We make plastic and metal components for other brands and have our own tool room. We want our first complete product: a ready-to-fly GPS quadcopter with a stabilised camera, for hobby film makers.

1. Volume is 10,000 a year. Parts and assembly should cost at most US$110, with battery and camera, tooling apart. We would rather repeat one part than tool for two.
2. It belongs to the 380 mm class, measured between opposite rotors. Flying mass is 1,180 g with battery and camera.
3. With propellers off it must fit a carrying case of 350 x 350 x 240 mm inside.
4. It flies on our stock battery: 3-cell lithium polymer, 11.1 V, 5,400 mAh, 360 g, 122 x 44 x 31 mm, with an XT60 plug on one end. The customer changes it outdoors without tools. Allow 1 mm for swelling.
5. It carries an action camera of 59 x 41 x 27 mm and 60 g, and sends its picture to the pilot live at 5.8 GHz.
6. The camera stays level while the aircraft tilts: roll 45 degrees each way, pitch 30 up to 90 down, at 180 degrees a second. The pilot must also be able to pan. Rotor shake must not show in the picture.
7. The level camera must clear the ground when the aircraft stands.
8. Each rotor gives 7.6 N of thrust at full throttle.
9. It survives a landing on one foot with 100 N, and a knock of 25 N sideways on a foot.
10. Customers fit the propellers. A wrong or upside-down propeller must not go on, and none may work loose.
11. Lights must show the pilot where the nose is and when the battery runs low.
12. It is flown in dry weather up to 40 °C, with full throttle for a minute at a time.

# The design

**What the numbers ask for**

At 1,180 g the aircraft weighs 11.6 N, so each rotor hovers at 2.9 N. Four times 7.6 N is 30.4 N, or 2.6 times the weight. A landing with 100 N on one foot decelerates it at 100 / 1.18 = 85 m/s², about 9 g. I use that for everything that hangs on the aircraft. All heights below run from the crown of the dome toward the feet.

**Rotors that fit a 380 mm diagonal**

Neighbouring motors stand 380 / √2 = 269 mm apart. Propellers of 230 mm leave 39 mm between tips and pass the round middle of the body, 68 mm in radius, by 7 mm in plan. Ideal power at 7.6 N is 7.6 x √(7.6 / (2 x 1.2 x 0.0415)) = 66 W. A 203 mm propeller would need 13 % more for the same thrust.

If the propeller is 60 % efficient, the shaft must give 110 W, which is about 0.12 N m at 8,500 rpm. A 2212 outrunner of 950 rpm/V gives 0.010 N m per ampere: 0.12 N m at 12 A and 0.15 at its 15 A peak. It drives the propeller directly. A smaller, faster motor would need gears, with their noise and extra parts. Two R2-5 ball bearings carry each rotor, and an E-clip passes the thrust to one of them.

**A body that is also the frame**

Carbon plates with tubular arms would be light, but they need a cover as well, and the cost aim rules them out. Instead, two moulded PC-ABS shells, 1.4 and 1.3 mm thick, close into hollow arms with twenty screws. Thrust puts 7.6 x 0.122 = 0.93 N m on an arm at the round middle; a landing on one foot puts 100 x 0.076 = 7.6 N m there. The lower shell carries motors, legs, battery cage and gimbal. The upper one carries the GPS receiver, which looks at the sky above a copper foil shield.

Both shells come from two-plate moulds. That asks for draft on the walls and for openings that the two halves form between them.

**Legs high enough for the camera**

The pitch axis lies at 156 mm, and the parts that turn about it reach 33.4 mm from it. With roll level the lowest point is at 189.4 mm. The foam under the feet ends at 207.5, so 18 mm remain.

Two skids would need the same four struts and two bars besides. Four equal legs with disc feet come from one leg mould and one foot mould. Each leg is a stepped PC-ABS tube of 17, 14.5 and 12 mm that leans 28.5 degrees. Under 100 N on the foot's axis the worst section is the start of the second step: 100 x 45 mm / 156 mm³ = 29 MPa in bending, plus 2 in compression. A toe hooks the outer end under the shell, and two M2.5 screws in heat-set inserts hold the inner end.

**Two gimbal axes, and the aircraft for the third**

A third motor would add mass and cost for a movement that the aircraft makes anyway: it turns to pan. Servos with gears lose too, because their play would show in the picture. Roll and pitch each have a 2208 outrunner in direct drive, rated 0.03 N m.

The roll axis turns about 171 g at a radius near 30 mm. Reaching 180 degrees a second in 0.05 s takes 0.171 x 0.03² x 63 = 0.010 N m. The pitch motor hangs on one side of the roll axis and the camera on the other, so they nearly balance. The camera also slides 1.2 mm either way under its band for trim.

The roll bracket, roll arm and cradle are die-cast aluminium A380. At 10,000 a year that beats milling, and only the bores, threads and countersinks are cut afterwards. The band is stamped from 5052 strip.

**Keeping rotor shake out of the picture**

Four hollow silicone dampers, loaded in compression, carry the gimbal. At an estimated 1.1 N/mm each, about 0.25 kg bounces at √(4,400 / 0.25) / 2π = 21 Hz. The rotors turn at about 90 Hz in hover, so roughly 1 / ((90/21)² − 1) = 6 % of the shake passes. Two aluminium rails in moulded cross bars take the gimbal forward of the nose.

**One motor kit for six motors**

To serve the cost aim, flight and gimbal motors share one turned base, one bearing, one shaft diameter and one can section; lengths, shaft ends and caps differ. That makes 60,000 bases a year from bar. Wound stators, magnets and bearings are bought.

**Propellers that seat only on their own caps**

Each hand of cap has its own key: 10 mm across with flats at 9, or 11 mm with flats at 8.2. Each is too large for the other's hub in one direction. The keys are 6 mm high, so a wrong or upside-down propeller rests 5.3 to 6 mm above its seat. There the nut's thread, which starts 2 mm inside, stays at least 0.2 mm off the stud, whose 0.7 mm chamfer adds to that; on a seated propeller it grips 5 mm, chamfer included. With keys of 3 mm it would still catch 2 to 3 mm of thread. The nut tightens on a metal spigot, not on the plastic. An O-ring presses the hub down and brakes the nut. White rotors have left-hand threads, so that every nut tightens as it lags behind a rotor that speeds up; when the rotor slows, friction on the thread, the spigot and the O-ring must hold it. The propellers are moulded in PA6-GF30.

**Battery, lights and leads**

The pack slides in at the tail, over ramps, onto its socket. It has 1.5 mm of room in height, which a foam pad takes up. A door with two pinch latches closes the bay, and O-rings at its hinge keep it open.

A 15 A speed controller lies in each arm next to the vents. Each arm has a light behind a milky lens, and two lamps mark the nose. The body hides these lamps from behind, so the front pair of arm lights shines white and the rear pair red. All four use the same bare board; only the LEDs and their resistors differ. The rear pair of arm lights flashes for a low pack. Keyed plugs keep polarity right wherever a lead is plugged in, and all soldering is done on the bench. The gimbal's leads hang in free loops.

**Order of assembly and service**

Inserts, lenses, light boards, motors and speed controllers go into the lower shell first. The finished battery bay, flight controller and receiver follow, then the dome is plugged in and screwed on. Legs, gimbal and transmitter come after that, and propellers last. The gimbal comes off with four screws, once its leads are unplugged and the cable tie is cut, and every motor has its own plug.

**Check against the brief**

1. Volume: processes suit 10,000 a year. Cost: not costed; parts and assembly must be priced against the US$110 before release. The shared motor parts, equal legs and two-axis gimbal serve it.
2. Class: met, 380 mm. Mass: missed. My sum of the parts is about 1,355 g, 15 % over, which lowers thrust to 2.3 times the weight. Saving 175 g would take nearly a fifth off everything but battery and camera: do you want that, or 1,355 g plus what the fuse and the thicker cage add?
3. Case: met, 307 x 307 x 207.5 mm in 350 x 350 x 240.
4. Battery: met for size, with 1.5 mm of room in height and 1 mm in width, and for changing without tools. Swelling of 1 mm squeezes the foam pad to 0.5 mm, which is to be tested. Nothing fuses the main supply; only the branches to gimbal, video and arm lights have fuses. A fuse at the battery socket must carry the motors' 60 A peak and melt on a short.
5. Camera: met in size, 59 x 41 x 27 mm, with 0.4 mm of play across the 41, foam behind and one end open. Live picture: to be tested. The transmitter chip's pin-out and part values must be confirmed before boards are ordered.
6. Speed: met on torque, 0.010 of 0.03 N m in roll, and pitch turns less mass. Travel: to be tested with the leads fitted. Software alone limits travel, as there are no hard stops; if the leads can pull tight, stops must be added. An imbalance of about 1.7 N mm remains in roll. Pan: met, by turning the aircraft. Shake: to be tested.
7. Ground clearance: met, 18 mm with roll level. At full roll the camera's plug would reach about 6 mm past the soles, so the controller must hold the camera level on the ground; with the power off, nothing does. That needs a removable clip that locks the roll arm to its bracket.
8. Thrust: to be tested. It needs the motor's full rated torque.
9. Landing: 31 MPa in the leg and 7.6 N m on the arm, to be tested. Sideways knock: missed in the battery cage, to be tested in the leg. At long-term strength I estimate limits of 23 N for the leg and 12 N for the battery cage; a short knock allows more. Both lie under 25 N. The leg can keep its walls: at the start of its second step, 110 mm from the sole, the knock gives 25 x 110 mm / 156 mm³ = 18 MPa, less than the landing does. The knock also pulls up to 25 x 141 mm / 17 mm = 207 N on one insert, whose hold in the shell must be tested too. The cage needs thicker ones, worked out for the full knock, at some cost in mass.
10. Propellers: met for a wrong or upside-down one. It cannot seat, and it rests at least 5.3 mm high on the key, where the nut does not reach its thread. The nut's hold is to be tested. Each propeller needs balancing by hand.
11. Low battery: the rear lights flash; whether the pilot sees that in sunlight is to be tested. Nose: met by colour, white arm lights in front and red ones at the rear, which also serve from behind, where the nose lamps are hidden. Whether the colours show in sunlight is to be tested too.
12. Heat: to be tested. I expect about 90 °C on a speed controller after a minute at 12 A, and beyond about 95 °C it holds the current back. How hot the motors make their PC-ABS seats is still to be worked out.

**Next**

The model below has neither the fuse, the thicker cage nor the roll clip yet; all five points hold up its release.

1. Agree the mass with you.
2. Choose and place the fuse.
3. Recalculate the cage.
4. Draw the roll clip.
5. Price parts and assembly.

design.py (build123d, millimetres) builds the pieces and their assembly, and ends with product, the parts list, where each made piece names the folder of its shop programs. Its other words: bodies: what moves as one, the first standing still; joins: how the copies of a body hold; joints: a tree, each at 0 in the pose drawn; after: joints that move first; holds_by: the pair that keeps a setting, or hand, or load; cables: drawn only; order: each copy with the way it comes from, and how far; show: about six seconds of the product at work; in_place: wound, tied or threaded where it sits; limbs: a latch, tab or flap that bends as part of its piece; yearly: how many are made in a year; spec: the ratings, loads, sizes and flows of such a product; drives: what moves each axis; tools: tool points with their payload; balances: it walks, flies, swims or balances. Part 1 of 3:

FILE: design.py
import functools
import math

from build123d import *

# The aircraft lies on its dome: the belly looks up (+z), the nose points to -y, the rotors thrust toward -z.

# ---- Layout
MOTOR_S = 380 / 2  # along an arm, from the middle
ARM_ANGLES = (225, 315, 45, 135)
CORNERS = ("near left", "near right", "far right", "far left")
BLADE_ANGLES = (-35, 36, -24, 46)
SEAM_Z, PAD_Z, RIDGE_Z, BELLY_Z = 48, 60, 70, 73
DRAFT = 1
PILOT_D, CLEAR_D, BOSS_D = 1.7, 2.4, 4.6  # for 2.2 tapping screws
INSERT_D, INSERT_L = 3.5, 4  # the hole for an M2.5 heat-set insert, whose wider knurl melts into the wall
LEG_SPOT_D, FRAME_SPOT_D, SPOT_SINK, DRILL_POINT = 2.5, 3.5, 0.2, 118  # a drill takes the gate's vestige off a face that fits

# ---- Shells
WALL, DOME_WALL, LIP_H, LIP_INSET, LIP_PLAY = 1.4, 1.3, 1.2, 0.7, 0.1
SAUCER_R = 68
BOWL = ((67.5, 14), (52, 24), (30, 24))  # poles of the profile: radius, height from the seam
DOME = ((66.5, 15), (38, 48), (10, 48))
NOSE_Y, NOSE_W, NOSE_R, TAIL_Y, TAIL_W, TAIL_R, SPINE_EDGE, SPINE_DRAFT = -81, 56, 5, 76.5, 66, 9, 4, 1.5
BROW_Y, BROW_R = -52, 30
SPINE = {1: (BELLY_Z - SEAM_Z, 11), -1: (23, 10)}  # height in the middle and at the nose
# Arm sections: place, half width, then for the belly side and the dome side: height, half width of the flat, fullness
ARM = (
    (25, 26, (22, 14, 0.55), (18, 8, 0.55)),
    (62, 21, (22, 12.5, 0.5), (16, 7, 0.55)),
    (82, 17.5, (22, 11.5, 0.45), (13.5, 6, 0.55)),
    (100, 15.2, (22, 10, 0.45), (11.5, 5, 0.55)),
    (110, 14.3, (21.5, 5, 0.45), (10.5, 4.5, 0.55)),
    (120, 13.6, (17.6, 4.5, 0.7), (9.8, 4.5, 0.55)),
    (136, 12.8, (15.6, 4.5, 0.8), (9, 4.5, 0.55)),
    (152, 12.5, (14, 5, 0.8), (8.3, 5, 0.55)),
    (163, 13.1, (13, 6.5, 0.8), (8.3, 6, 0.6)),
    (172, 15.3, (12.2, 10, 0.8), (8.8, 9.5, 0.72)),
    (181, 18, (12, 13, 0.78), (9.3, 12.5, 0.8)),
    (MOTOR_S, 19.2, (PAD_Z - SEAM_Z, 14, 0.78), (9.5, 14, 0.85)),
)
ARM_STATIONS = 34
SHELL_SCREWS = ((108.5, 0), (173.5, 11), (173.5, -11), (207, 0))  # along and across an arm
ROOT_SCREW = (47.5, 35)
SHELL_SEAT_Z, WELL_D, WELL_BOSS_D, POST_D = 56.5, 4.6, 7.2, 5
VENTS = ((108, 2.4, 8.5, 55.5), (113, 2.2, 9.5, 55.5), (118, 2, 10.2, 55.5), (123.5, 1.8, 10.8, 55))  # place, width, inner edge, floor
BREATHER_Y, BREATHER_D = -66, 2
DRAIN_D = 5  # in the middle of the belly, where the sprue is drilled out
ARM_RIB_S, RIB_T = (80,), 1.1
PHASE_D, PHASE_GRIP_S, PHASE_GRIP_W = 1.8, 172, 9  # a bridge of the belly and a tongue of the dome hold the motor's leads clear of the bell
TIE_Y, TIE_W, TIE_T, BUNDLE_X = 17, 2.5, 0.9, -42.5
OUTLET, OUTLET_D, OUTLET_Z = (-44, 4), 10, (65, 73)  # cable hole in the belly

# ---- Lights
LENS_S, LENS_L, LENS_W, LENS_PROUD, LENS_T, LENS_PLAY = 147, 58, 19.2, 0.4, 1.4, 0.15
BRIDGE_S, BRIDGE_W, BRIDGE_Z = (131, 161), 6, (53.9, 55)
EYE_X, EYE_W, EYE_H, EYE_PROUD = 18.5, 15, 8, 4
EYE_FLANGE_H, EYE_FLANGE_T, LED_D, LED_IN = 12, 1.2, 5, 5.1
LED_H, LED_LEGS, LED_PITCH = 8.6, 4, 2.54
EYE_Y = NOSE_Y + WALL + 0.2

# ---- Legs and feet
LEG_S, LEG_LEAN = 80.5, 28.5
LEG_STEPS = ((17, 39), (14.5, 98.5), (12, 156))  # diameter, and where it ends
LEG_BORES = ((13.8, 12.8), (12.1, 11), (9.5, 8.8))  # at the start and the end of each step
FOOT_AT, END_BORE = 134, 8.7  # the tube crosses the foot's axis here, and two cores meet
FLANGE_S, FLANGE_W, FLANGE_Z, FLANGE_R = (64, 95), 20.4, (66.1, 70.3), 3.5
LEG_SCREW, LEG_SEAT_Z, LEG_SEAT_W, LEG_HOLE_D = (68, 6.7), 69, 4.8, 2.8
TOE_S, TOE_W, TOE_Z, TOE_TILT, TOE_SLIDE = (89, 98), 13, (63.3, 66.3), 12, 2.2  # hooks the flange's outer end under the shell
FOOT_S = LEG_S + FOOT_AT * math.sin(math.radians(LEG_LEAN))
FOOT_Z = RIDGE_Z + FOOT_AT * math.cos(math.radians(LEG_LEAN))
FOOT_D, SOLE_D, SOLE_H, RIM_Z, FOOT_RIM_H, FOOT_T = 50, 35, 17, 17.7, 6, 1.6
SHOE_X, SHOE_D, SHOE_TAB_W, SHOE_T, SHOE_PLAY = (-8, 8.4), 16, 9, 2.2, 0.1  # the leg ends in a level shoe, which is cemented flat on the sole inside a keyed fence
RING_D, RING_BORE, RING_T = 46, 36, 2

# ---- Battery bay
PACK_W, PACK_L, PACK_H, PACK_Y, PACK_Z = 44, 122, 31, -48.5, 36.2
PACK_ROOM, PACK_PAD_Y, PACK_PAD_FREE = 1.5, 12, 2  # for the pack's tolerance and swelling; a foam pad takes it up
CAGE_T, CAGE_PLAY, GUIDE_PLAY, CAGE_Y, CAGE_TOP = 1.4, 1, 0.5, (-52, 71), 62
CAGE_SCREWS = tuple((x, y) for x in (-30, 30) for y in (-36, 50))
FLOOR_Z, RAMP_Y = PACK_Z - PACK_ROOM, 61  # from here to the hatch, ribs and walls lead the pack in
CAGE_Z, CAGE_LUG_W, GUSSET_W, GUSSET_H = FLOOR_Z - CAGE_T, 9, 8, 28
SOCKET_Z, SOCKET_PITCH, SOCKET_Y = PACK_Z + PACK_H / 2, 24, -56
HATCH_W, HATCH_Z = 52, (28.4, 70.6)
HINGE_Y, HINGE_Z, HINGE_ROOT, KNUCKLE_D, KNUCKLE_W, PIN_D, PIN_L = 74.2, 32, 11, 5, 39.2, 2, 10
DOOR_T, DOOR_OPEN = 2, 116
LATCH_X, LATCH_Z, LATCH_W, LATCH_L, LATCH_T, LATCH_TAB, LATCH_PINCH = (22.6, 28.3), 59.3, 12, 14, 1.55, 3, 9
CATCH_X, CATCH_Y, CATCH_TOP, BARB, LATCH_PLAY = 28.6, 71.5, 68.6, 0.9, 0.3
O_RING, GLAND = 1, 0.8  # cord of the O-rings at the hinge, the bells and the propellers, and the gap that squeezes it

# ---- Motors: 2212 for the rotors, 2208 for the gimbal; heights from the base's face
MOTOR_Z, MOTOR_D, MOTOR_HOLES = 55, 27.5, ((9.5, 0), (0, 8), (-9.5, 0), (0, -8))  # standard 16 and 19 mm M3 cross
BASE_T, TUBE_D, TUBE_H, TUBE_BORE, SHOULDER_D, STATOR_Z = 4.5, 10, 18, 6.8, 12, 6.5
BASE_VENT_D, BASE_VENT_R, LEAD_SLOT_W = 5, 10, 6.35
SHAFT_D, BEARING_D, BEARING_W, RACE_D = 3.175, 7.938, 3.571, (4.8, 6.4)  # R2-5 ball bearing
STATOR_D, SLOTS, POLES, COIL_H, AIR_GAP = 22, 12, 14, 1.6, 0.3
TOOTH_W, MAGNET_GAP = 1.7, 1.6
STACKS, CAN_BORE, CAN_Z, CAN_CHAMFER, CAP_SPIGOT = (12, 8), 25.7, 5, 0.2, 2
CAP_INSIDE_D, CAP_FLOOR, CAP_RIM, CAP_CONE, CAP_BOSS_D, PROP_SEAT = 22.5, 21.3, 23.5, 26.5, 12, 32.5
BEARING_SEAT_D, SHAFT_SEAT_D, SEAT_DRILL_D, CAP_PRESS = BEARING_D - 0.012, 3.15, 3, 0.07
BELL_WAY_D = 29.6  # the opening round a bell; the three screws next to it tie the dome to the belly
CAP_VENTS, CAP_VENT_D, CAP_VENT_R, GRUB_Z = 6, 4.8, 8.7, 29.5
SPIGOT_D, SPIGOT_H, STUD_D, STUD_END, RELIEF_D, RELIEF_L = 7.95, 10.6, 6, 50.1, 4.6, 2  # the nut is tightened on the spigot, not on the plastic hub
KEYS, KEY_H, KEY_PLAY = {"red": (10, 9), "white": (11, 8.2)}, 6, 0.1  # diameter and across flats: a propeller seats only on its own hand of cap, and one way up; any other rests so high on the key that the nut misses the stud's thread
SHAFT_Z, SHAFT_NOSE, CLIP_D, CLIP_T, CLIP_GROOVE = (-2, 31.5), 1, 6, 0.6, 2.3  # the shaft is pressed home on the floor of its seat
CLIP_GROOVE_Z = (-CLIP_T, 0.1)
END_CAP_FLOOR, END_CAP_TOP = 18.5, 22
SPACER_D, HUB_GAP, LEAD_IN = 4.8, 3, 0.3
GIMBAL_SHAFT_Z, SHAFT_FLAT, FLAT_L = (-13.6, END_CAP_TOP), 0.4, 5.2  # the shaft is pressed through its cap onto the anvil, and so ends flush

# ---- Propellers, 230 x 115
HUB_D, HUB_H, BLADE_Z = 14.2, 10.5, 6.75  # across at the blades, whose middle lies this far from the hub's seat, beside the solid web
HUB_BORE, HUB_CORE_D, HUB_WEB_T, HUB_RECESS_D = 8, 7.2, 1.5, 10.3  # the bore is drilled and reamed, which takes the sprue and its web away
# Blade sections: radius, half chord in plan, angle, thickness, rise toward the thrust
BLADE = ((5.2, 3.9, 18, 3.6, 0), (12, 5, 24, 3.2, 0.3), (22, 6.8, 29, 2.8, 1.1), (35, 9.1, 27, 2.4, 2), (50, 10.9, 20, 2.2, 1.7), (65, 11.5, 16, 2, 1.3), (80, 11, 13, 1.8, 1),
         (95, 9.2, 11, 1.5, 0.8), (105, 6.9, 10, 1.3, 0.7), (111, 4.7, 9.5, 1.1, 0.7), (114, 2.5, 9, 1, 0.7), (115, 1, 9, 0.9, 0.7))
BLADE_EDGE, BLADE_CAMBER = 0.7, 0.004
NUT_D, NUT_H, NUT_BARREL, NUT_AF, NUT_FLAT_H, NUT_THREAD, NUT_BORE, NUT_TIP_R, NUT_SINK_D = 11, 11.7, 5, 10, 4, 7.4, 8.8, 3, 6.4  # sunk as deep as the stud's relief is long

# ---- Rails and dampers
RAIL_X, RAIL_Z, RAIL_D, RAIL_WALL, RAIL_Y = 34, 85, 7.938, 0.7, (-99, 48)
BAR_Y, BAR_W, BAR_H, BAR_T, BAR_SCREW_X, BAR_SLIT = (-94.5, -22, 44), 8, 11, 4, 27.3, 1
DAMPER_X, DAMPER_BACK, EAR_D, EAR_T, EAR_HOLE = 54.5, 3, 14.5, 2, 7.5
DAMPER_D, DAMPER_H, DAMPER_LIP_D, DAMPER_LIP_T, DAMPER_BORE = 13.5, 8.5, 11.8, 1.5, 3.6
DAMPER_WALL, DAMPER_SHOULDER_D = 0.8, 9  # in 40 Shore A: 1.1 N/mm each, so that the gimbal sags 0.5 and bounces at 21 Hz, under the rotors' 90
DAMPER_Y = tuple(y + DAMPER_BACK for y in BAR_Y[:2])
EAR_Z = RAIL_Z - EAR_T / 2 - DAMPER_H - EAR_T
RAIL_CAP_H, RAIL_CAP_L = 5.5, 6

# ---- Gimbal
DECK_Z, DECK_T, SKIRT_Z, ARCH_X, ARCH_Y = 100, 1.7, 95, 44, (-78, -45)
DECK = ((0, -76), (20, -76), (37, -83.5), (56.5, -83.5), (49, -62), (55.5, -39), (22.5, -39), (22.5, 29), (0, 29))  # right half
COVER_W, COVER_Y, COVER_H, COVER_T, COVER_SCREW = 33, (-31, 27), 9.5, 1.3, (19.3, -1)
ROLL_Z, ROLL_FACE_Y, PITCH_Y, PITCH_FACE_X = 156, -43.5, -94, 23.5  # the pitch motor and the camera balance each other about the roll axis
ROLL, PITCH = 11, 23
DISC_D, DISC_T, DISC_BORE = 29, 5, 7
POST_W, POST_FOOT_W, POST_SCREW_X = 14, 26, 8
ROLL_ARM_W, ROLL_ARM_H, ROLL_ARM_KNEE, ROLL_ARM_SLOT = 7, 10.5, 16, 3.2
ROLL_ARM_Y = ROLL_FACE_Y - DISC_T - HUB_GAP
CAMERA_X, CAMERA_Y, CAMERA_H = (-51.5, 7.5), (-15, 12), 41  # action camera, 59 x 41 x 27
CAMERA_LENS, CAMERA_LENS_D, CAMERA_LENS_L = (-37.5, 7), 20, 7
AV_PLUG = (3, 8)
CRADLE_T, CRADLE_HUB_D, CRADLE_LIP_Y, CAMERA_TRIM = 2, 10.5, 9, 1.2  # the camera slides this far either way under its band, to trim the balance
CAMERA_PAD_T, CAMERA_PAD_FREE = 2, 3  # the band squeezes the foam pad by a third
BAND_X, BAND_W, BAND_T, BAND_FOOT_Y, BAND_END, BAND_SCREW_Z = -15.5, 6.5, 0.91, 6, 30, 26.5

# ---- Video transmitter
VTX_L, VTX_W, VTX_H, VTX_T, VTX_Y, VTX_BUTTON_X = 31, 21, 14, 1.2, 64.5, -5.5
VTX_BOARD_Z, VTX_SCREW, VTX_LUG_W, VTX_LUG_T = 5, (11, -13.4), 8, 2
ANTENNA_FOOT, ANTENNA_FOOT_X, ANTENNA_PIN_X, ANTENNA_LEG_PITCH, ANTENNA_PIN_D = 5.6, (7.8, VTX_L / 2), 10.6, 3.8, 0.7  # square, soldered through the board and gripped by the case
STALK_D, STALK_X, STALK_BEND, ANTENNA_X, ANTENNA_Z, ANTENNA_D, ANTENNA_H = 4.4, 10.5, 21, 40, 137, (37.5, 31), 15

# ---- Boards: length, width, thickness, screw holes
BOARDS = {
    "speed": (40, 25, 1.2, ((-16.5, 0), (16.5, 0))),
    "light": (40, 17, 1.0, tuple((s - LENS_S, 0) for s in BRIDGE_S)),
    "power": (52, 44, 1.6, tuple((x, y) for x in (-18, 18) for y in (-17.5, 17.5))),
    "flight": (40, 40, 1.2, ()),
    "gps": (38, 38, 1.2, tuple((x, y) for x in (-15.5, 15.5) for y in (-15.5, 15.5))),
    "gimbal": (54, 29, 1.2, ((-23.5, 0), (23.5, 0))),
    "sensor": (22, 20, 1.0, ((-8, 7), (8, 7))),
    "video": (27.6, 17.6, 1.0, ((-10.5, -5.6), (10.5, 5.6))),
}
# Keyed plugs and their pitch. JST SH takes 1 A and wire of 0.8 across, GH 1 A and 1.0, PH 2 A and 1.5; Molex Pico-Lock 6.5 A and 1.8; XT30 15 A
PLUGS = {"SH": 1, "GH": 1.25, "PH": 2, "Pico-Lock": 2, "XT30": 5}
# Where leads end on a board: x, y, the way in which they leave (None: upright), and the plug (None: soldered on the bench)
SOCKETS = {
    "speed": {"supply": (-11.5, 0, None, None), "motor": (3, 0, None, None), "signal": (-15.5, -8.4, None, "SH"), "light": (16.3, 8.4, None, "SH")},
    "light": {"supply": (-16.5, -6, None, None)},
    "power": {"pack": (0, 17.5, 90, None), "near left": (-12, 7.3, 180, "XT30"), "near right": (12, 7.3, 0, "XT30"), "far right": (12, -7.3, 0, "XT30"), "far left": (-12, -7.3, 180, "XT30"),
              "left lamp": (-11.5, 18.2, 90, "SH"), "right lamp": (11.5, 18.2, 90, "SH"), "flight": (7.5, -18.4, 270, "GH"), "gimbal": (-2.3, -17.2, 270, "Pico-Lock"), "video": (-11.3, -18.4, 270, "GH")},
    "flight": {"near left": (-16.3, 12, 180, "SH"), "near right": (16.3, 12, 0, "SH"), "far right": (16.3, -12, 0, "SH"), "far left": (-16.3, -12, 180, "SH"),
               "tilt": (-16.3, 0, 180, "GH"), "gps": (16.3, 0, 0, "SH"), "supply": (8.4, -15.5, None, "GH"), "receiver": (0, -15.5, None, "SH")},
    "gps": {"flight": (7.3, 15.3, 90, "SH")},
    "gimbal": {"roll": (-23.3, 8.5, 180, "GH"), "pitch": (-23.3, -8.5, 180, "GH"), "sensor": (-15.5, 10.8, 90, "SH"), "video": (-7.8, 11, 90, "GH"),
               "camera": (9.5, 8, 90, "PH"), "supply": (19.5, 9.8, 90, "Pico-Lock"), "tilt": (15.3, -10.8, None, "GH")},
    "sensor": {"gimbal": (-7.3, -1, 180, "SH")},
    "video": {"supply": (-10.6, 2.7, 180, "GH")},
}
PACK_PITCH, WIRE_PITCH, THIN_PITCH, PHASE_PITCH = 7.2, 4.8, 3.6, 7
PACK_HOLE_D = 3
SPEED_S, SPEED_Z, POWER_Y, POWER_Z, FLIGHT_Y, FLIGHT_PAD_T, RECEIVER_Y = 84.5, 54, -24, 28, 19, 2, 56
GPS_Z, PATCH, PATCH_T, SHIELD_Z, SHIELD_W, FILM_T, FOIL_T = 10, 25, 4, 17, 54, 0.5, 0.1
GIMBAL_BOARD_Z, BOARD_REST, SENSOR_X, BOARD_R, PAD_R, TAPE_T, GRUB_L = 102, (0, -14), -1.5, 1.5, 2, 1, 4
PADS = {"flight": (34, 34, FLIGHT_PAD_T), "receiver": (20, 26, TAPE_T), "camera": (20, 26, CAMERA_PAD_FREE), "film": (SHIELD_W, SHIELD_W, FILM_T),
        "pack": (30, 30, PACK_PAD_FREE), "plug": (7, 11, TAPE_T)}
RECEIVER = (20, 28, 4.5)
MR30_S, MR30_W, MR30_T, MR30_NOSE, MR30_PITCH = (133.5, 141, 152), 12, 5.2, 5, 3.5  # a motor's keyed plug: its socket's back, the joint, its own back
MR30_Z = BRIDGE_Z[0] - BOARDS["light"][2] - TAPE_T - MR30_T / 2


# ---- Shapes that several pieces use
def tan(degrees):
    return math.tan(math.radians(degrees))


def peg(x, y, tip, root, d, draft=DRAFT):
    """An upright pin, d across at the height of its tip, that widens toward its root."""
    h, plane = abs(root - tip), Plane((x, y, tip), z_dir=(0, 0, root - tip))
    return Solid.make_cone(d / 2, d / 2 + h * tan(draft), h, plane) if draft else Solid.make_cylinder(d / 2, h, plane)


def slab(xs, ys, tip, root, r=0, draft=DRAFT):
    """An upright block that spans xs and ys at the height of its tip, and widens toward its root."""
    grow = abs(root - tip) * tan(draft)
    size = [abs(b - a) + 2 * grow for a, b in (xs, ys)]
    with BuildPart() as block:
        with BuildSketch(Plane((sum(xs) / 2, sum(ys) / 2, root), (1, 0, 0), (0, 0, tip - root))):
            Rectangle(*size)
        extrude(amount=abs(root - tip), taper=draft)
        if r:
            fillet(block.edges().filter_by(lambda e: abs(e.tangent_at(0).Z) > 0.5), r)
    return block.part.solid()


def rod(start, end, d):
    way = Vector(end) - Vector(start)
    return Solid.make_cylinder(d / 2, way.length, Plane(start, z_dir=way))


def spot_depth(d):
    return SPOT_SINK + d / 2 / tan(DRILL_POINT / 2)


def gate_spot(face, d):
    """What a drill takes out of a face, whose z points outward."""
    return face * turned((0, -spot_depth(d)), (d / 2, -SPOT_SINK), (d / 2, 1), (0, 1))


def about(middle, size):
    return middle - size / 2, middle + size / 2


def on_arms(shapes):
    return [Rot(0, 0, a) * shape for a in ARM_ANGLES for shape in shapes]


def mirrored(x, y):
    return [(i * x, j * y) for i in (-1, 1) for j in (-1, 1)]


def smooth(rows, x):
    """The row at x, on curves that pass through the given rows and never overshoot them."""
    rates = [[(v - u) / (b[0] - a[0]) for u, v in zip(a, b)] for a, b in zip(rows, rows[1:])]
    slopes = [rates[0], *([2 * p * q / (p + q) if p * q > 0 else 0 for p, q in zip(a, b)] for a, b in zip(rates, rates[1:])), [1] + [0] * len(rows[0])]
    k = max(i for i in range(len(rows) - 1) if rows[i][0] <= x + 1e-9)
    h = rows[k + 1][0] - rows[k][0]
    t = (x - rows[k][0]) / h
    return [(1 + 2 * t) * (1 - t) ** 2 * a + t * (1 - t) ** 2 * h * p + t * t * (3 - 2 * t) * b + t * t * (t - 1) * h * q for a, b, p, q in zip(rows[k], rows[k + 1], slopes[k], slopes[k + 1])]


# ---- The skin: side 1 is the belly, side -1 the dome; inset is the depth under the outer face
@functools.cache
def arm_skin(side, inset):
    rows = [(r[0], r[1], *r[2 if side > 0 else 3]) for r in ARM]

    def flank(s, hand):
        _, w, h, flat, full = smooth(rows, s)
        w, h, flat = w - inset, h - inset, flat - 0.4 * inset
        poles = (w, 0), (w - full * h * tan(2), full * h), (flat + full * (w - flat), h), (flat, h)
        return Edge.make_bezier(*[(s, hand * t, SEAM_Z + side * z) for t, z in poles])

    def section(s):
        left, right = flank(s, 1), flank(s, -1)
        return Wire([left, Edge.make_line(left @ 1, right @ 1), right, Edge.make_line(right @ 0, left @ 0)])

    edge = flank(MOTOR_S, -1)
    top, foot = Vector(MOTOR_S, 0, (edge @ 1).Z), Vector(MOTOR_S, 0, SEAM_Z)
    pad = Face(Wire([edge, Edge.make_line(edge @ 1, top), Edge.make_line(top, foot), Edge.make_line(foot, edge @ 0)]))
    beam = Solid.make_loft([section(ARM[0][0] + k * (MOTOR_S - ARM[0][0]) / (ARM_STATIONS - 1)) for k in range(ARM_STATIONS)])
    return beam.fuse(Solid.revolve(pad, 180, Axis(foot, (0, 0, 1)))).solid()


def saucer_skin(side, inset):
    (r1, h1), (r2, h2), (r3, h3) = BOWL if side > 0 else DOME
    poles = (SAUCER_R - inset, 0), (r1 - inset, h1 - 0.5 * inset), (r2 - 0.5 * inset, h2 - inset), (r3, h3 - inset)
    with BuildPart() as saucer:
        with BuildSketch(Plane.YZ):
            with BuildLine():
                curve = Bezier(*[(r, SEAM_Z + side * h) for r, h in poles])
                Polyline(curve @ 1, (0, (curve @ 1).Y), (0, SEAM_Z), curve @ 0)
            make_face()
        revolve(axis=Axis.Z)
    return saucer.part.solid()


def spine_skin(side, inset):
    high, brow = (h - inset for h in SPINE[side])
    nose, tail = NOSE_Y + inset, TAIL_Y - inset
    with BuildPart() as spine:
        with BuildSketch(Plane.XY.offset(SEAM_Z)) as plan:
            Polygon((inset - NOSE_W / 2, nose), (NOSE_W / 2 - inset, nose), (TAIL_W / 2 - inset, tail), (inset - TAIL_W / 2, tail), align=None)
            fillet(plan.vertices().group_by(Axis.Y)[0], NOSE_R - inset)
            fillet(plan.vertices().filter_by(lambda v: v.Y > 0), TAIL_R - inset)
        extrude(amount=high + 2, taper=SPINE_DRAFT)
        with BuildSketch(Plane.YZ) as profile:
            fall = (high - brow) / (BROW_Y - nose)
            Polygon((nose - 2, SEAM_Z - 1), (tail + 2, SEAM_Z - 1), (tail + 2, SEAM_Z + high), (BROW_Y, SEAM_Z + high), (nose - 2, SEAM_Z + brow - 2 * fall), align=None)
            fillet(profile.vertices().filter_by(lambda v: abs(v.X - BROW_Y) < 0.1), BROW_R)
        extrude(amount=TAIL_W, both=True, mode=Mode.INTERSECT)
        fillet(spine.edges().filter_by(lambda e: min((e @ 0).Z, (e @ 1).Z) > SEAM_Z + 1 and abs(e.tangent_at(0.5).Z) < 0.9 and not (abs(e.center().X) < 1 and nose + 5 < e.center().Y < 0)), SPINE_EDGE - inset)
    return spine.part.solid() if side > 0 else spine.part.solid().mirror(Plane.XY.offset(SEAM_Z))


@functools.cache
def skin(side, inset):
    return saucer_skin(side, inset).fuse(spine_skin(side, inset), *on_arms([arm_skin(side, inset)])).solid()


def seam_plan(side, inset, reach):
    """The skin's outline in the seam, drawn out along z by reach."""
    faces = skin(side, inset).faces().filter_by(lambda f: abs(f.center().Z - SEAM_Z) < 1e-4 and abs(f.normal_at().Z) > 0.999)
    prisms = [Solid.extrude(f, (0, 0, reach)) for f in faces]
    return prisms[0].fuse(*prisms[1:]) if prisms[1:] else prisms[0]


def arm_places(points):
    return [tuple(Vector(s, t).rotate(Axis.Z, a))[:2] for a in ARM_ANGLES for s, t in points]


def shell_screws():
    return arm_places(SHELL_SCREWS) + mirrored(*ROOT_SCREW)


def motor_screws():
    """Along and across an arm: the cross stands at 45 degrees to it."""
    return [(MOTOR_S + (x + y) / math.sqrt(2), (y - x) / math.sqrt(2)) for x, y in MOTOR_HOLES]


def transmitter_screws():
    return [(hand * VTX_SCREW[0], VTX_Y + VTX_SCREW[1]) for hand in (-1, 1)]


def lens_prism(more, tip, root, draft):
    half = LENS_W / 2 + more
    with BuildPart() as prism:
        with BuildSketch(Plane((LENS_S, 0, root), (1, 0, 0), (0, 0, tip - root))):
            SlotOverall(LENS_L - LENS_W + 2 * half, 2 * half)
        extrude(amount=abs(root - tip), taper=draft)
    return prism.part.solid()


def eye_holes():
    with BuildPart() as holes:
        with BuildSketch(Plane.XZ.offset(-EYE_Y - EYE_FLANGE_T - 0.1)):
            with Locations((-EYE_X, SEAM_Z), (EYE_X, SEAM_Z)):
                SlotOverall(EYE_W + 0.3, EYE_H + 0.3)
        extrude(amount=WALL + 2.5)
    return list(holes.solids())


def eye_ribs(side):
    """A rib behind each nose lens's flange."""
    y = EYE_Y + EYE_FLANGE_T + 0.25
    return [slab(about(x, EYE_W - 7), (y, y + RIB_T), SEAM_Z + side * (EYE_H / 2 - 0.5), SEAM_Z + side * 14, draft=0.5) for x in (-EYE_X, EYE_X)]


def hatch(side):
    """The battery opening in the tail's wall."""
    return slab(about(0, HATCH_W), (TAIL_Y - 6, TAIL_Y + 1), HATCH_Z[side > 0], SEAM_Z - side * 3, draft=0.5)


def pack_rib():
    """The pack lies on two of these; each runs out into the sill as a ramp."""
    guide, sill = PACK_Z + PACK_H, HINGE_Y - 0.8
    with BuildPart() as rib:
        add(slab(about(0, RIB_T), (PACK_Y, sill), guide, BELLY_Z, draft=0.5))
        split(bisect_by=Plane((0, RAMP_Y, guide), z_dir=(0, guide - CATCH_TOP - 0.1, sill - RAMP_Y)))
    return rib.part


@functools.cache
def lower_shell_forms():
    """The belly's outer body, the room in it, and its wells, windows and vents."""
    top, guide = BELLY_Z + 2, PACK_Z + PACK_H
    pedestals = [(x, y) for x in (-BAR_SCREW_X, BAR_SCREW_X) for y in BAR_Y[1:]]
    leg_screws = [(LEG_SCREW[0], t) for t in (-LEG_SCREW[1], LEG_SCREW[1])]
    with BuildPart() as lip:
        add(seam_plan(1, LIP_INSET, -LIP_H))
        add([peg(x, y, SEAM_Z - 3, SEAM_Z + 1, POST_D + 1, 0) for x, y in arm_places(SHELL_SCREWS[1:])], mode=Mode.SUBTRACT)
        add([slab(about(0, w), about(y, 20), SEAM_Z - 3, SEAM_Z + 1, draft=0) for w, y in ((TAIL_W + 2, TAIL_Y), (NOSE_W + 2, NOSE_Y))], mode=Mode.SUBTRACT)
    with BuildPart() as outer:
        add(skin(1, 0))
        add([peg(x, y, RAIL_Z - BAR_H / 2, RIDGE_Z - 3, 2 * INSERT_D) for x, y in pedestals])
        add(peg(*OUTLET, OUTLET_Z[1], OUTLET_Z[0], OUTLET_D + 2 * WALL))
        add(lip.part)
    arm_bosses = [
        *[peg(s, t, MOTOR_Z, PAD_Z, 8.8) for s, t in motor_screws()],
        *[slab(about(s, BRIDGE_W), about(0, 30), BRIDGE_Z[0], RIDGE_Z) for s in BRIDGE_S],
        slab(about(PHASE_GRIP_S, BRIDGE_W / 2), about(0, 18), BRIDGE_Z[0], RIDGE_Z),
        slab((FLANGE_S[0] - WALL, FLANGE_S[1] + WALL), about(0, 34), FLANGE_Z[0] - WALL, RIDGE_Z),
        slab((FLANGE_S[1], TOE_S[1] + 2), about(0, TOE_W + 4), FLANGE_Z[0] - WALL, RIDGE_Z),
        *[peg(s, t, FLANGE_Z[0] - INSERT_L - 3.5, RIDGE_Z, 2 * INSERT_D - 0.4) for s, t in leg_screws],
        *[peg(SPEED_S + x, y, SPEED_Z, RIDGE_Z, BOSS_D, 0.5) for x, y in BOARDS["speed"][3]],
        *[slab(about(s, RIB_T), about(0, 40), SPEED_Z + 5, RIDGE_Z, draft=0.5) for s in ARM_RIB_S],
    ]
    with BuildPart() as room:
        add(skin(1, WALL))
        add(seam_plan(1, WALL, -3))
        add(on_arms(arm_bosses), mode=Mode.SUBTRACT)
        add([peg(x, y, SHELL_SEAT_Z - 1.3, RIDGE_Z + 1, WELL_BOSS_D, 0.5) for x, y in shell_screws()], mode=Mode.SUBTRACT)
        add([peg(x, y, SEAM_Z, SHELL_SEAT_Z, POST_D, 0.5) for x, y in shell_screws()], mode=Mode.SUBTRACT)
        add([
            *[peg(x, y, CAGE_TOP, BELLY_Z, BOSS_D, 0.5) for x, y in CAGE_SCREWS],
            *[peg(x, y, guide, BELLY_Z, BOSS_D, 0.5) for x, y in transmitter_screws()],
            *[slab(sorted((hand * (CATCH_X - 1), hand * TAIL_W / 2)), (CATCH_Y, TAIL_Y), LATCH_Z - LATCH_W / 2 - 1, BELLY_Z, draft=0.5) for hand in (-1, 1)],
            peg(*OUTLET, OUTLET_Z[0], OUTLET_Z[1], OUTLET_D + 2 * WALL - 0.6),
            *eye_ribs(1),
        ], mode=Mode.SUBTRACT)
        add([
            *[peg(x, y, MOTOR_Z, SEAM_Z - 2, BELL_WAY_D, 0.5) for x, y in arm_places([(MOTOR_S, 0)])],
            *[peg(x, y, SPEED_Z + 6.5, SPEED_Z - 1, PILOT_D, 0) for x, y in arm_places([(SPEED_S + x, y) for x, y in BOARDS["speed"][3]])],
            *[peg(x, y, CAGE_TOP + 6.5, CAGE_TOP - 1, PILOT_D, 0) for x, y in CAGE_SCREWS],
            *on_arms([slab((TOE_S[0] - TOE_SLIDE - 1.7, TOE_S[1] + 0.3), about(0, TOE_W + 0.6), TOE_Z[1] + 0.1, TOE_Z[0] - 0.5)]),
            hatch(1), slab(about(0, 2 * CATCH_X), (CATCH_Y - 1, TAIL_Y + 1), CATCH_TOP, SEAM_Z - 3, draft=0.5), *eye_holes(),
        ])
        add(slab(about(0, PACK_W / 2 + 3), (HINGE_Y - 1, HINGE_Y + 0.3), CATCH_TOP, BELLY_Z), mode=Mode.SUBTRACT)  # the sill, against which the door shuts
        add([Pos(x, 0, 0) * pack_rib() for x in (-PACK_W / 4, PACK_W / 4)], mode=Mode.SUBTRACT)
        add([peg(x, y, SHELL_SEAT_Z + 0.5, SEAM_Z - 1, CLEAR_D, 0.6) for x, y in shell_screws()])
    tip = SHELL_SCREWS[-1][0]
    arm_cuts = [
        lens_prism(LENS_PLAY + 0.1, BRIDGE_Z[1], top, 0.5),
        slab((FLANGE_S[0] - 0.2, FLANGE_S[1] + 0.2), about(0, FLANGE_W + 0.4), FLANGE_Z[0], top, FLANGE_R + 0.2),
        *[peg(s, 0, BRIDGE_Z[0] - 0.5, BRIDGE_Z[1] + 1, CLEAR_D, 0) for s in BRIDGE_S],
        *[peg(s, t, PAD_Z - 3, top, 6) for s, t in motor_screws()],
        *[peg(s, t, MOTOR_Z - 0.5, PAD_Z, 3.3, 0) for s, t in motor_screws()],
        *[peg(s, t, FLANGE_Z[0] - INSERT_L - 2, RIDGE_Z, INSERT_D, 0) for s, t in leg_screws],
        *[peg(s, t, SHELL_SEAT_Z, top, WELL_D, 0.5) for s, t in SHELL_SCREWS[:-1]],
        slab((tip - WELL_D / 2, tip + 9), about(0, WELL_D), SHELL_SEAT_Z, top, WELL_D / 2 - 0.2, 0.5),
        *[slab(about(s, w), (hand * t, hand * 20), z, top, 0.6, 1.5) for s, w, t, z in VENTS for hand in (-1, 1)],
    ]
    with BuildPart() as cuts:
        add(on_arms(arm_cuts[0].fuse(*arm_cuts[1:]).solids()))
        add([
            *[peg(x, y, SHELL_SEAT_Z, top, WELL_D, 0.5) for x, y in mirrored(*ROOT_SCREW)],
            *[peg(x, y, RAIL_Z - BAR_H / 2 - INSERT_L, RAIL_Z, INSERT_D, 0).fuse(peg(x, y, RIDGE_Z - 3, RAIL_Z - 1, 2.8, 0.5)) for x, y in pedestals],
            peg(*OUTLET, OUTLET_Z[0] - 0.5, top, OUTLET_D - 0.15, 0.6),
            peg(0, BREATHER_Y, PAD_Z, top, BREATHER_D),
            *[peg(x, y, BELLY_Z - 4.9, top, PILOT_D, 0) for x, y in transmitter_screws()],
        ])
    return outer.part, room.part, cuts.part


def make_lower_shell():
    outer, room, cuts = lower_shell_forms()
    with BuildPart() as shell:
        add(outer)
        add(room, mode=Mode.SUBTRACT)
        add(cuts, mode=Mode.SUBTRACT)
        add(peg(0, 0, BELLY_Z - 2 * WALL, RAIL_Z, DRAIN_D, 0), mode=Mode.SUBTRACT)
    return shell.part


@functools.cache
def upper_shell_forms():
    gps_screws = BOARDS["gps"][3]
    tongues = on_arms([slab(about(PHASE_GRIP_S, RIB_T), about(0, PHASE_GRIP_W), BRIDGE_Z[0] - PHASE_D, SEAM_Z - 8, draft=0.5)])
    with BuildPart() as fence:  # carries the GPS shield
        add(slab(about(0, SHIELD_W - 2), about(0, SHIELD_W - 2), SHIELD_Z, 0, 3, 0.5))
        add(slab(about(0, SHIELD_W - 2.4 - 2 * RIB_T), about(0, SHIELD_W - 2.4 - 2 * RIB_T), -1, SHIELD_Z + 1, 1.7, 0.5), mode=Mode.SUBTRACT)
        add(slab(about(SOCKETS["gps"]["flight"][0], 7), (0, SHIELD_W), GPS_Z + 1, SHIELD_Z + 1), mode=Mode.SUBTRACT)
    with BuildPart() as room:
        add(skin(-1, DOME_WALL))
        add(seam_plan(-1, DOME_WALL, 1))
        add(seam_plan(-1, LIP_INSET - LIP_PLAY, -LIP_H - LIP_PLAY).cut(*[slab(about(0, w), about(y, 19), SEAM_Z - 3, SEAM_Z + 1, draft=0) for w, y in ((TAIL_W + 2, TAIL_Y), (NOSE_W + 2, NOSE_Y))]))
        add([
            *[peg(x, y, SEAM_Z, PAD_Z - 40, BOSS_D, 0.5) for x, y in shell_screws()],
            *[peg(x, y, GPS_Z, 0, BOSS_D, 0.5) for x, y in gps_screws],
            *on_arms([slab(about(s, RIB_T), about(0, 40), SEAM_Z - 6, PAD_Z - 40, draft=0.5) for s in ARM_RIB_S]),
            fence.part, *eye_ribs(-1), *tongues,
        ], mode=Mode.SUBTRACT)
        add([
            *[peg(x, y, SEAM_Z - 5.6, SEAM_Z + 1, PILOT_D, 0) for x, y in shell_screws()],
            *[peg(x, y, GPS_Z - 5.9, GPS_Z + 1, PILOT_D, 0) for x, y in gps_screws],
            *[peg(x, y, SEAM_Z - 10, SEAM_Z + 1, BELL_WAY_D, 0.6) for x, y in arm_places([(MOTOR_S, 0)])],
            hatch(-1), *eye_holes(),
        ])
    return skin(-1, 0).fuse(*tongues), room.part


def make_upper_shell():
    outer, room = upper_shell_forms()
    with BuildPart() as shell:
        add(outer)
        add(room, mode=Mode.SUBTRACT)
    return shell.part


@functools.cache
def arm_lens_forms():
    """The lens's outer body, which follows the arm's skin, and the room under it."""
    with BuildPart() as outer:
        add(lens_prism(0, RIDGE_Z + 1, BRIDGE_Z[1], 0.5))
        add(arm_skin(1, -LENS_PROUD), mode=Mode.INTERSECT)
    with BuildPart() as room:
        add(lens_prism(-LENS_T + 0.2, RIDGE_Z + 1, BRIDGE_Z[1] - 1, 0.5))
        add(arm_skin(1, LENS_T - LENS_PROUD), mode=Mode.INTERSECT)
        add([peg(s, 0, BRIDGE_Z[1] - 2, RIDGE_Z, BOSS_D, 0.5) for s in BRIDGE_S], mode=Mode.SUBTRACT)  # screw bosses
        add([peg(s, 0, BRIDGE_Z[1] + 5, BRIDGE_Z[1] - 1, PILOT_D + 0.1, 0) for s in BRIDGE_S])
    return outer.part, room.part


def make_arm_lens():
    outer, room = arm_lens_forms()
    with BuildPart() as lens:
        add(outer)
        add(room, mode=Mode.SUBTRACT)
    return lens.part


def lamp_seat():
    """Takes the 5 mm lamp"""
    with BuildPart() as seat:
        add(peg(0, 0, LED_IN + 0.1, 0, LED_D + 0.04, 0.5))
        fillet(seat.edges().group_by(Axis.Z)[-1], 2.2)
    return seat.part


def make_nose_lens():
    with BuildPart() as lens:
        with BuildSketch(Plane.XY.offset(EYE_FLANGE_T)):
            RectangleRounded(EYE_W - 5, EYE_FLANGE_H, 1)
        extrude(amount=-EYE_FLANGE_T)
        with BuildSketch():
            SlotOverall(EYE_W, EYE_H)
        extrude(amount=EYE_FLANGE_T + WALL + EYE_PROUD, taper=DRAFT)
        fillet(lens.edges().group_by(Axis.Z)[-1], EYE_H / 2 - 0.4)
        add(lamp_seat(), mode=Mode.SUBTRACT)
    return lens.part


# ---- Legs and feet
def flange_plane():
    """In the leg's coordinates, whose origin is on the arm's ridge and whose z runs along the tube."""
    return Plane.XY.rotated((0, -LEG_LEAN, 0))


def leg_seats():
    return [flange_plane().from_local_coords((LEG_SCREW[0] - LEG_S, t, LEG_SEAT_Z - RIDGE_Z)) for t in (-LEG_SCREW[1], LEG_SCREW[1])]


def leg_gate():
    """On the flange's side, which lies in the shell's pocket."""
    return Plane(flange_plane().from_local_coords((0, FLANGE_W / 2, sum(FLANGE_Z) / 2 - RIDGE_Z)), z_dir=(0, 1, 0))


def shoe_frame():
    """On the back of the sole, in the leg's coordinates."""
    return Pos(0, 0, FOOT_AT) * Rot(0, -LEG_LEAN, 0) * Pos(0, 0, SOLE_H - FOOT_T)


def shoe_outline(more=0):
    with BuildSketch() as shoe:
        with Locations((SHOE_X[1], 0)):
            Circle(SHOE_D / 2 + more)
        with Locations((sum(SHOE_X) / 2, 0)):
            SlotOverall(SHOE_X[1] - SHOE_X[0] + 2 * more, SHOE_TAB_W + 2 * more)
    return shoe.sketch


@functools.cache
def leg_hollows():
    """The long core from the flange, and the short one from the shoe."""
    (_, l1), (_, l2), (_, l3) = LEG_STEPS
    spans = (-14, l1 - 3), (l1 - 1, l2 - 3), (l2 - 1, FOOT_AT)
    long = turned((0, spans[0][0]), *[(d / 2, z) for bores, span in zip(LEG_BORES, spans) for d, z in zip(bores, span)], (0, FOOT_AT))
    return long, peg(0, 0, FOOT_AT, l3 + 1, END_BORE)


def leg_toe():
    (heel, tip), (low, high) = (s - LEG_S for s in TOE_S), (z - RIDGE_Z for z in TOE_Z)
    with BuildPart() as toe:
        with BuildSketch(Plane.XZ):
            Polygon((heel, high), (heel + 0.3, low), (tip - 1.8, low), (tip, high), align=None)
        extrude(amount=TOE_W / 2, both=True, taper=DRAFT)
    return flange_plane() * toe.part


def make_leg(drilled=True):
    (d1, l1), (d2, l2), (d3, l3) = LEG_STEPS
    under, over = (z - RIDGE_Z for z in FLANGE_Z)
    with BuildPart() as tube:
        with BuildSketch(Plane.XZ) as profile:
            Polygon((0, -12), (d1 / 2, -12), (d1 / 2, l1 - 1), (d2 / 2, l1 + 0.5), (d2 / 2, l2 - 1), (d3 / 2, l2 + 0.5), (d3 / 2, l3), (0, l3), align=None)
            fillet(profile.vertices().filter_by(lambda v: abs(v.Y - l1 + 1) < 0.1 or abs(v.Y - l2 + 1) < 0.1), 1.5)
        revolve(axis=Axis.Z)
    with BuildPart() as shoe:
        with BuildSketch(Plane.XZ):
            Rectangle(SOLE_D, 2 * SHOE_T)
        extrude(amount=SHOE_D, both=True, taper=DRAFT)
        with BuildSketch():
            add(shoe_outline())
        extrude(amount=-SHOE_T - 1, mode=Mode.INTERSECT)
    with BuildPart() as flange:
        with BuildSketch(Plane.XZ):
            with Locations((sum(FLANGE_S) / 2 - LEG_S, under)):
                Rectangle(FLANGE_S[1] - FLANGE_S[0], 2 * (over - under))
        extrude(amount=FLANGE_W, both=True, taper=DRAFT)
        add(slab([s - LEG_S for s in FLANGE_S], about(0, FLANGE_W), over + 1, under, FLANGE_R), mode=Mode.INTERSECT)
        with BuildSketch(Plane.XY.offset(LEG_SEAT_Z - RIDGE_Z)):  # the heads' seats open to the sides
            with Locations(*[(LEG_SCREW[0] - LEG_S, hand * FLANGE_W / 2) for hand in (-1, 1)]):
                SlotCenterToCenter(FLANGE_W - 2 * LEG_SCREW[1], LEG_SEAT_W, rotation=90)
        extrude(amount=over - under, mode=Mode.SUBTRACT)
    with BuildPart() as leg:
        add(tube.part)
        split(bisect_by=flange_plane().offset(under))
        split(bisect_by=Plane(shoe_frame()), keep=Keep.BOTTOM)
        add([flange_plane() * flange.part, leg_toe(), shoe_frame() * shoe.part])
        add(leg_hollows(), mode=Mode.SUBTRACT)
        if drilled:
            add([rod(seat, seat - flange_plane().z_dir * (LEG_SEAT_Z - FLANGE_Z[0]), LEG_HOLE_D) for seat in leg_seats()], mode=Mode.SUBTRACT)
            add(gate_spot(leg_gate(), LEG_SPOT_D), mode=Mode.SUBTRACT)
    return leg.part


def make_foot():
    """Its origin is where the leg crosses its axis."""
    r, rim, back = FOOT_D / 2, RIM_Z, SOLE_H - FOOT_T
    with BuildPart() as foot:
        with BuildSketch(Plane.XZ):
            with BuildLine():
                Polyline((0, back), (0, SOLE_H + 0.5), (0.8, SOLE_H + 0.5), (1.2, SOLE_H), (SOLE_D / 2 - 0.4, SOLE_H), (SOLE_D / 2, rim), (r - 1.8, rim))
                RadiusArc((r - 1.8, rim), (r - 0.4, rim - 1.6), 1.7)
                Polyline((r - 0.4, rim - 1.6), (r - 0.35, rim - 2.2), (r - 0.05, rim - 2.4), (r, rim - FOOT_RIM_H + 1.2))
                RadiusArc((r, rim - FOOT_RIM_H + 1.2), (r - 1.2, rim - FOOT_RIM_H), 1.25)
                Polyline((r - 1.2, rim - FOOT_RIM_H), (r - FOOT_T, rim - FOOT_RIM_H), (r - FOOT_T - 0.2, back + 0.6), (SOLE_D / 2, back + 0.6), (SOLE_D / 2 - 1, back), (0, back))
            make_face()
        revolve(axis=Axis.Z)
        with BuildSketch(Plane.XY.offset(back + 0.8)):  # the fence round the leg's shoe
            add(shoe_outline(SHOE_PLAY + RIB_T))
            add(shoe_outline(SHOE_PLAY), mode=Mode.SUBTRACT)
        extrude(amount=-SHOE_T - 0.6)
    return foot.part


def make_foot_ring():
    with BuildPart() as ring:
        with BuildSketch():
            Circle(RING_D / 2)
            Circle(RING_BORE / 2, mode=Mode.SUBTRACT)
        extrude(amount=RING_T)
    return ring.part


# ---- Propellers: the origin is on the hub's axis, level with the middle of the blades, and the thrust goes toward -z
def blade_stations():
    return [smooth(BLADE, r) for r in (BLADE[0][0], 8, *range(12, 100, 8), 100, 105, 108, 111, 113, 114.3, BLADE[-1][0])]


def blade_middle(y, angle, rise):
    """The height of a right-handed blade's camber line."""
    return y * tan(angle) + BLADE_CAMBER * y * y - rise


def blade_section(r, half, angle, thick, rise):
    """An aerofoil whose leading edge is at -y; both edges end in a land."""
    shape = (0, 0.62, 0.93, 1, 0.86, 0.55, 0)
    ys = [half * u for u in (-1, -0.85, -0.6, -0.3, 0.1, 0.55, 1)]
    back, face = (Edge.make_spline([Vector(r, y, blade_middle(y, angle, rise) + way * (BLADE_EDGE + (thick - BLADE_EDGE) * k) / 2) for y, k in zip(ys, shape)], parameters=[y / half for y in ys]) for way in (-1, 1))
    return Wire([back, Edge.make_line(back @ 1, face @ 1), face, Edge.make_line(face @ 0, back @ 0)])


def key_outline(colour, play=0):
    d, flats = KEYS[colour]
    with BuildSketch() as key:
        Circle((d + play) / 2)
        Rectangle(HUB_D, flats + play, mode=Mode.INTERSECT)
    return key.sketch


@functools.cache
def make_propeller(colour, reamed=True):
    """Right-handed; the white one is then mirrored."""
    blade = Solid.make_loft([blade_section(*row) for row in blade_stations()])
    floor = BLADE_Z - KEY_H - KEY_PLAY
    with BuildPart() as propeller:
        add([peg(0, 0, z, 0, HUB_D - 2 * abs(z) * tan(DRAFT)) for z in (BLADE_Z - HUB_H, BLADE_Z)])
        with PolarLocations(0, 2):
            add(blade)
        with BuildSketch(Plane.XY.offset(floor)):
            add(key_outline(colour, KEY_PLAY))
        extrude(amount=HUB_H, mode=Mode.SUBTRACT)
        add(peg(0, 0, BLADE_Z - SPIGOT_H + GLAND, -HUB_H, HUB_RECESS_D), mode=Mode.SUBTRACT)  # the O-ring in it presses the hub on its seat
        add(peg(0, 0, HUB_H, -HUB_H, HUB_BORE, 0) if reamed else peg(0, 0, floor - HUB_WEB_T, -HUB_H, HUB_CORE_D), mode=Mode.SUBTRACT)
    return propeller.part


def make_white_propeller():
    with BuildPart() as propeller:
        add(make_propeller("white"))
        mirror(about=Plane.XZ, mode=Mode.REPLACE)
    return propeller.part


def nut_profile():
    """The flank's radius, and where the flank blends into the tip's ball."""
    r, rise = NUT_D / 2, NUT_H - NUT_TIP_R - NUT_BARREL
    flank = (r**2 + rise**2 - NUT_TIP_R**2) / (2 * (r - NUT_TIP_R))
    share = NUT_TIP_R / (flank - NUT_TIP_R)
    return flank, ((flank - r) * share, NUT_H - NUT_TIP_R + rise * share)

def make_propeller_nut():
    (flank, tip), barrel, top = nut_profile(), (NUT_D / 2, NUT_BARREL), (0, NUT_H)
    with BuildPart() as nut:
        with BuildSketch(Plane.XZ):
            with BuildLine():
                Polyline((0, NUT_BORE + 1.5), (2.5, NUT_BORE), (2.5, NUT_THREAD), (STUD_D / 2, NUT_THREAD), (STUD_D / 2, RELIEF_L), (NUT_SINK_D / 2, RELIEF_L), (NUT_SINK_D / 2, 0), (NUT_D / 2, 0), barrel)
                RadiusArc(barrel, tip, -flank)
                RadiusArc(tip, top, -NUT_TIP_R)
                Line(top, (0, NUT_BORE + 1.5))
            make_face()
        revolve(axis=Axis.Z)
        with Locations((0, NUT_AF / 2 + 1, NUT_FLAT_H / 2), (0, -NUT_AF / 2 - 1, NUT_FLAT_H / 2)):
            Box(NUT_D, 2, NUT_FLAT_H, mode=Mode.SUBTRACT)  # spanner flats
    return nut.part


# ---- Motors: z runs from the base's face toward the bell
def turned(*corners):
    """A round body from the corners of its half section: radius, height."""
    with BuildPart() as body:
        with BuildSketch(Plane.XZ):
            Polygon(*corners, align=None)
        revolve(axis=Axis.Z)
    return body.part


def sleeve(bore, d, z0, z1):
    return turned((bore / 2, z0), (d / 2, z0), (d / 2, z1), (bore / 2, z1))


def base_vents():
    return [(BASE_VENT_R * math.cos(math.radians(a)), BASE_VENT_R * math.sin(math.radians(a))) for a in (45, 225, 315)]


def motor_base_outside():
    """From the face to the tube's end: radius, height."""
    r, tube = MOTOR_D / 2, TUBE_D / 2 - 0.02
    return [(r - 0.5, 0), (r, 0.5), (r, BASE_T - 0.5), (r - 0.5, BASE_T), (SHOULDER_D / 2, BASE_T), (SHOULDER_D / 2, STATOR_Z), (tube, STATOR_Z), (tube, TUBE_H - LEAD_IN), (tube - LEAD_IN, TUBE_H)]


def make_motor_base():
    seat, c = BEARING_SEAT_D / 2, LEAD_IN
    with BuildPart() as base:
        add(turned(*motor_base_outside(), (seat + c, TUBE_H), (seat, TUBE_H - c), (seat, TUBE_H - BEARING_W), (TUBE_BORE / 2, TUBE_H - BEARING_W), (TUBE_BORE / 2, BEARING_W), (seat, BEARING_W), (seat, c), (seat + c, 0)))
        with Locations(*MOTOR_HOLES):
            Cylinder(1.5, 2 * BASE_T, mode=Mode.SUBTRACT)
        with Locations(*base_vents()):
            Cylinder(BASE_VENT_D / 2, 2 * BASE_T, mode=Mode.SUBTRACT)
        with BuildSketch(Plane.XY.offset(BASE_T)):  # the leads' way out
            with PolarLocations(MOTOR_D / 2, 1, 135):
                SlotCenterToCenter(2 * (MOTOR_D / 2 - BASE_VENT_R), LEAD_SLOT_W)
        extrude(amount=-BASE_T, mode=Mode.SUBTRACT)
    return base.part


def make_stator_core(stack):
    r = STATOR_D / 2
    with BuildPart() as core:
        with BuildSketch(Plane.XY.offset(STATOR_Z)):
            Circle(r)
            Circle(r - 0.8, mode=Mode.SUBTRACT)
            with PolarLocations(r, SLOTS, 180 / SLOTS):
                Rectangle(3, 1.4, mode=Mode.SUBTRACT)
            with PolarLocations(r - 3, SLOTS):
                Rectangle(5, TOOTH_W)
            Circle(SHOULDER_D / 2 + 0.3)
            Circle(TUBE_D / 2, mode=Mode.SUBTRACT)
        extrude(amount=stack)
    return core.part


def make_winding(stack):
    inner, outer = SHOULDER_D / 2 + 0.35, STATOR_D / 2 - 1.2
    with BuildPart() as coil:
        for r, w in ((inner, 3.1), (outer, 4.4)):
            with BuildSketch(Plane.YZ.offset(r)):
                with Locations((0, STATOR_Z + stack / 2)):
                    RectangleRounded(w, stack + 2 * COIL_H, 1.2)
        loft()
        with Locations((inner, 0, STATOR_Z + stack / 2)):
            Box(STATOR_D, TOOTH_W, stack, mode=Mode.SUBTRACT)
    with BuildPart() as winding:
        with PolarLocations(0, SLOTS):
            add(coil.part)
        add(sleeve(2 * inner + 1, 2 * inner + 2.6, STATOR_Z - 1.1, STATOR_Z - 0.3))  # the links from coil to coil
    return winding.part


def can_top(stack):
    return STATOR_Z + stack + 0.5 + CAP_SPIGOT


def make_rotor_can(stack):
    ri, ro, top, c = CAN_BORE / 2, MOTOR_D / 2, can_top(stack), CAN_CHAMFER
    with BuildPart() as can:
        add(turned((ri, CAN_Z), (ro, CAN_Z), (ro, top - c), (ro - c, top), (ri + c, top), (ri, top - c)))
    return can.part


def make_magnets(stack):
    with BuildPart() as magnets:
        add(sleeve(STATOR_D + 2 * AIR_GAP, CAN_BORE - 0.04, STATOR_Z - 1, STATOR_Z + stack))
        with PolarLocations(CAN_BORE / 2, POLES):
            with Locations((0, 0, STATOR_Z + stack / 2)):
                Box(4, MAGNET_GAP, stack, mode=Mode.SUBTRACT)
    return magnets.part


def cap_vents():
    return [(CAP_VENT_R * math.cos(a), CAP_VENT_R * math.sin(a)) for a in (2 * math.pi * k / CAP_VENTS for k in range(CAP_VENTS))]


def bell_cap_outside(colour):
    """From the rim's face to the stud's end: radius, height."""
    top, spigot, end, key, step = can_top(STACKS[0]), (CAN_BORE + CAP_PRESS) / 2, PROP_SEAT + SPIGOT_H, KEYS[colour][0] / 2, PROP_SEAT + KEY_H
    return [(spigot - 0.3, top - CAP_SPIGOT), (spigot, top - CAP_SPIGOT + 0.3), (spigot, top), (MOTOR_D / 2, top), (MOTOR_D / 2, CAP_RIM), (CAP_BOSS_D / 2, CAP_CONE), (CAP_BOSS_D / 2, PROP_SEAT),
            (key, PROP_SEAT), (key, step - LEAD_IN), (key - LEAD_IN, step), (SPIGOT_D / 2, step), (SPIGOT_D / 2, end - LEAD_IN), (SPIGOT_D / 2 - LEAD_IN, end),
            (RELIEF_D / 2, end), (RELIEF_D / 2, end + RELIEF_L), (STUD_D / 2, end + RELIEF_L), (STUD_D / 2, STUD_END - 0.7), (STUD_D / 2 - 0.7, STUD_END)]


def make_bell_cap(colour):
    outside, bore, floor, flats = bell_cap_outside(colour), SHAFT_SEAT_D / 2, SHAFT_Z[1], KEYS[colour][1]
    reamed = floor - SHAFT_NOSE / 2
    seat = (0, floor), (SEAT_DRILL_D / 2, floor), (SEAT_DRILL_D / 2, reamed), (bore, reamed), (bore, CAP_FLOOR + LEAD_IN), (bore + LEAD_IN, CAP_FLOOR)
    with BuildPart() as cap:
        add(turned(*outside, (0, STUD_END), *seat, (CAP_INSIDE_D / 2, CAP_FLOOR), (CAP_INSIDE_D / 2, outside[0][1])))
        with Locations(*[(x, y, CAP_RIM) for x, y in cap_vents()]):
            Cylinder(CAP_VENT_D / 2, 10, mode=Mode.SUBTRACT)
        with Locations(*[(0, hand * (flats / 2 + 1), PROP_SEAT + KEY_H / 2) for hand in (-1, 1)]):
            Box(CAP_BOSS_D, 2, KEY_H, mode=Mode.SUBTRACT)
        add(rod((0, 0, GRUB_Z), (0, -CAP_BOSS_D, GRUB_Z), 3), mode=Mode.SUBTRACT)
    return cap.part


def end_cap_outside():
    top, spigot = can_top(STACKS[1]), (CAN_BORE + CAP_PRESS) / 2
    return [(spigot - 0.3, top - CAP_SPIGOT), (spigot, top - CAP_SPIGOT + 0.3), (spigot, top), (MOTOR_D / 2 - 0.2, top), (MOTOR_D / 2, top + 0.2), (MOTOR_D / 2, END_CAP_TOP - 1.2), (MOTOR_D / 2 - 1.2, END_CAP_TOP)]


def make_end_cap():
    outside, bore = end_cap_outside(), SHAFT_SEAT_D / 2
    with BuildPart() as cap:
        add(turned(*outside, (bore, END_CAP_TOP), (bore, END_CAP_FLOOR + LEAD_IN), (bore + LEAD_IN, END_CAP_FLOOR), (CAP_INSIDE_D / 2, END_CAP_FLOOR), (CAP_INSIDE_D / 2, outside[0][1])))
    return cap.part


def make_rotor_shaft():
    (z0, z1), r, c = SHAFT_Z, SHAFT_D / 2, LEAD_IN
    with BuildPart() as shaft:
        add(turned((0, z0), (r - c, z0), (r, z0 + c), (r, z1 - SHAFT_NOSE), (r - c, z1), (0, z1)))
        add(sleeve(CLIP_GROOVE, 2 * SHAFT_D, *CLIP_GROOVE_Z), mode=Mode.SUBTRACT)
    return shaft.part


def make_gimbal_shaft():
    (z0, z1), r, c = GIMBAL_SHAFT_Z, SHAFT_D / 2, LEAD_IN
    with BuildPart() as shaft:
        add(turned((0, z0), (r - c, z0), (r, z0 + c), (r, z1 - c), (r - c, z1), (0, z1)))
        add(slab((-r, r), (-SHAFT_D, SHAFT_FLAT - r), z0, z0 + FLAT_L, draft=0), mode=Mode.SUBTRACT)
    return shaft.part


def make_bearing_ring(outer):
    with BuildPart() as ring:
        add(sleeve(RACE_D[1], BEARING_D, 0, BEARING_W) if outer else sleeve(SHAFT_D, RACE_D[0], 0, BEARING_W))
        if outer:  # shields, and the balls that run in the inner ring's groove
            add([sleeve(RACE_D[0] + 0.1, RACE_D[1] + 0.2, 0.25, BEARING_W - 0.25), sleeve(RACE_D[0] - 0.94, RACE_D[1], *about(BEARING_W / 2, 1.2))])
        else:
            add(sleeve(RACE_D[0] - 1, RACE_D[1], *about(BEARING_W / 2, 1.26)), mode=Mode.SUBTRACT)
    return ring.part


def make_spacer(length):
    with BuildPart() as spacer:
        add(sleeve(SHAFT_D + 0.05, SPACER_D, 0, length))
    return spacer.part


def make_o_ring(bore):
    with BuildPart() as ring:
        Torus((bore + O_RING) / 2, O_RING / 2)
    return ring.part


def make_motor_plug(socket):
    """Half of an MR30 pair, whose joint is at x = 0; two cut corners key it."""
    back, joint, front = MR30_S
    play = 0.1 * socket
    with BuildPart() as half:
        add(slab((back - joint, 0) if socket else (0, front - joint), about(0, MR30_W), -MR30_T / 2, MR30_T / 2, draft=0))
        chamfer(half.edges().filter_by(Axis.X).group_by(Axis.Z)[0], 1.2)
        with BuildSketch(Plane.YZ) as nose:
            Rectangle(MR30_W - 1.6 + play, MR30_T - 1.6 + play)
            chamfer(nose.vertices().group_by(Axis.Y)[0], 0.9)
        extrude(amount=-MR30_NOSE - play, mode=Mode.SUBTRACT if socket else Mode.ADD)
    return half.part
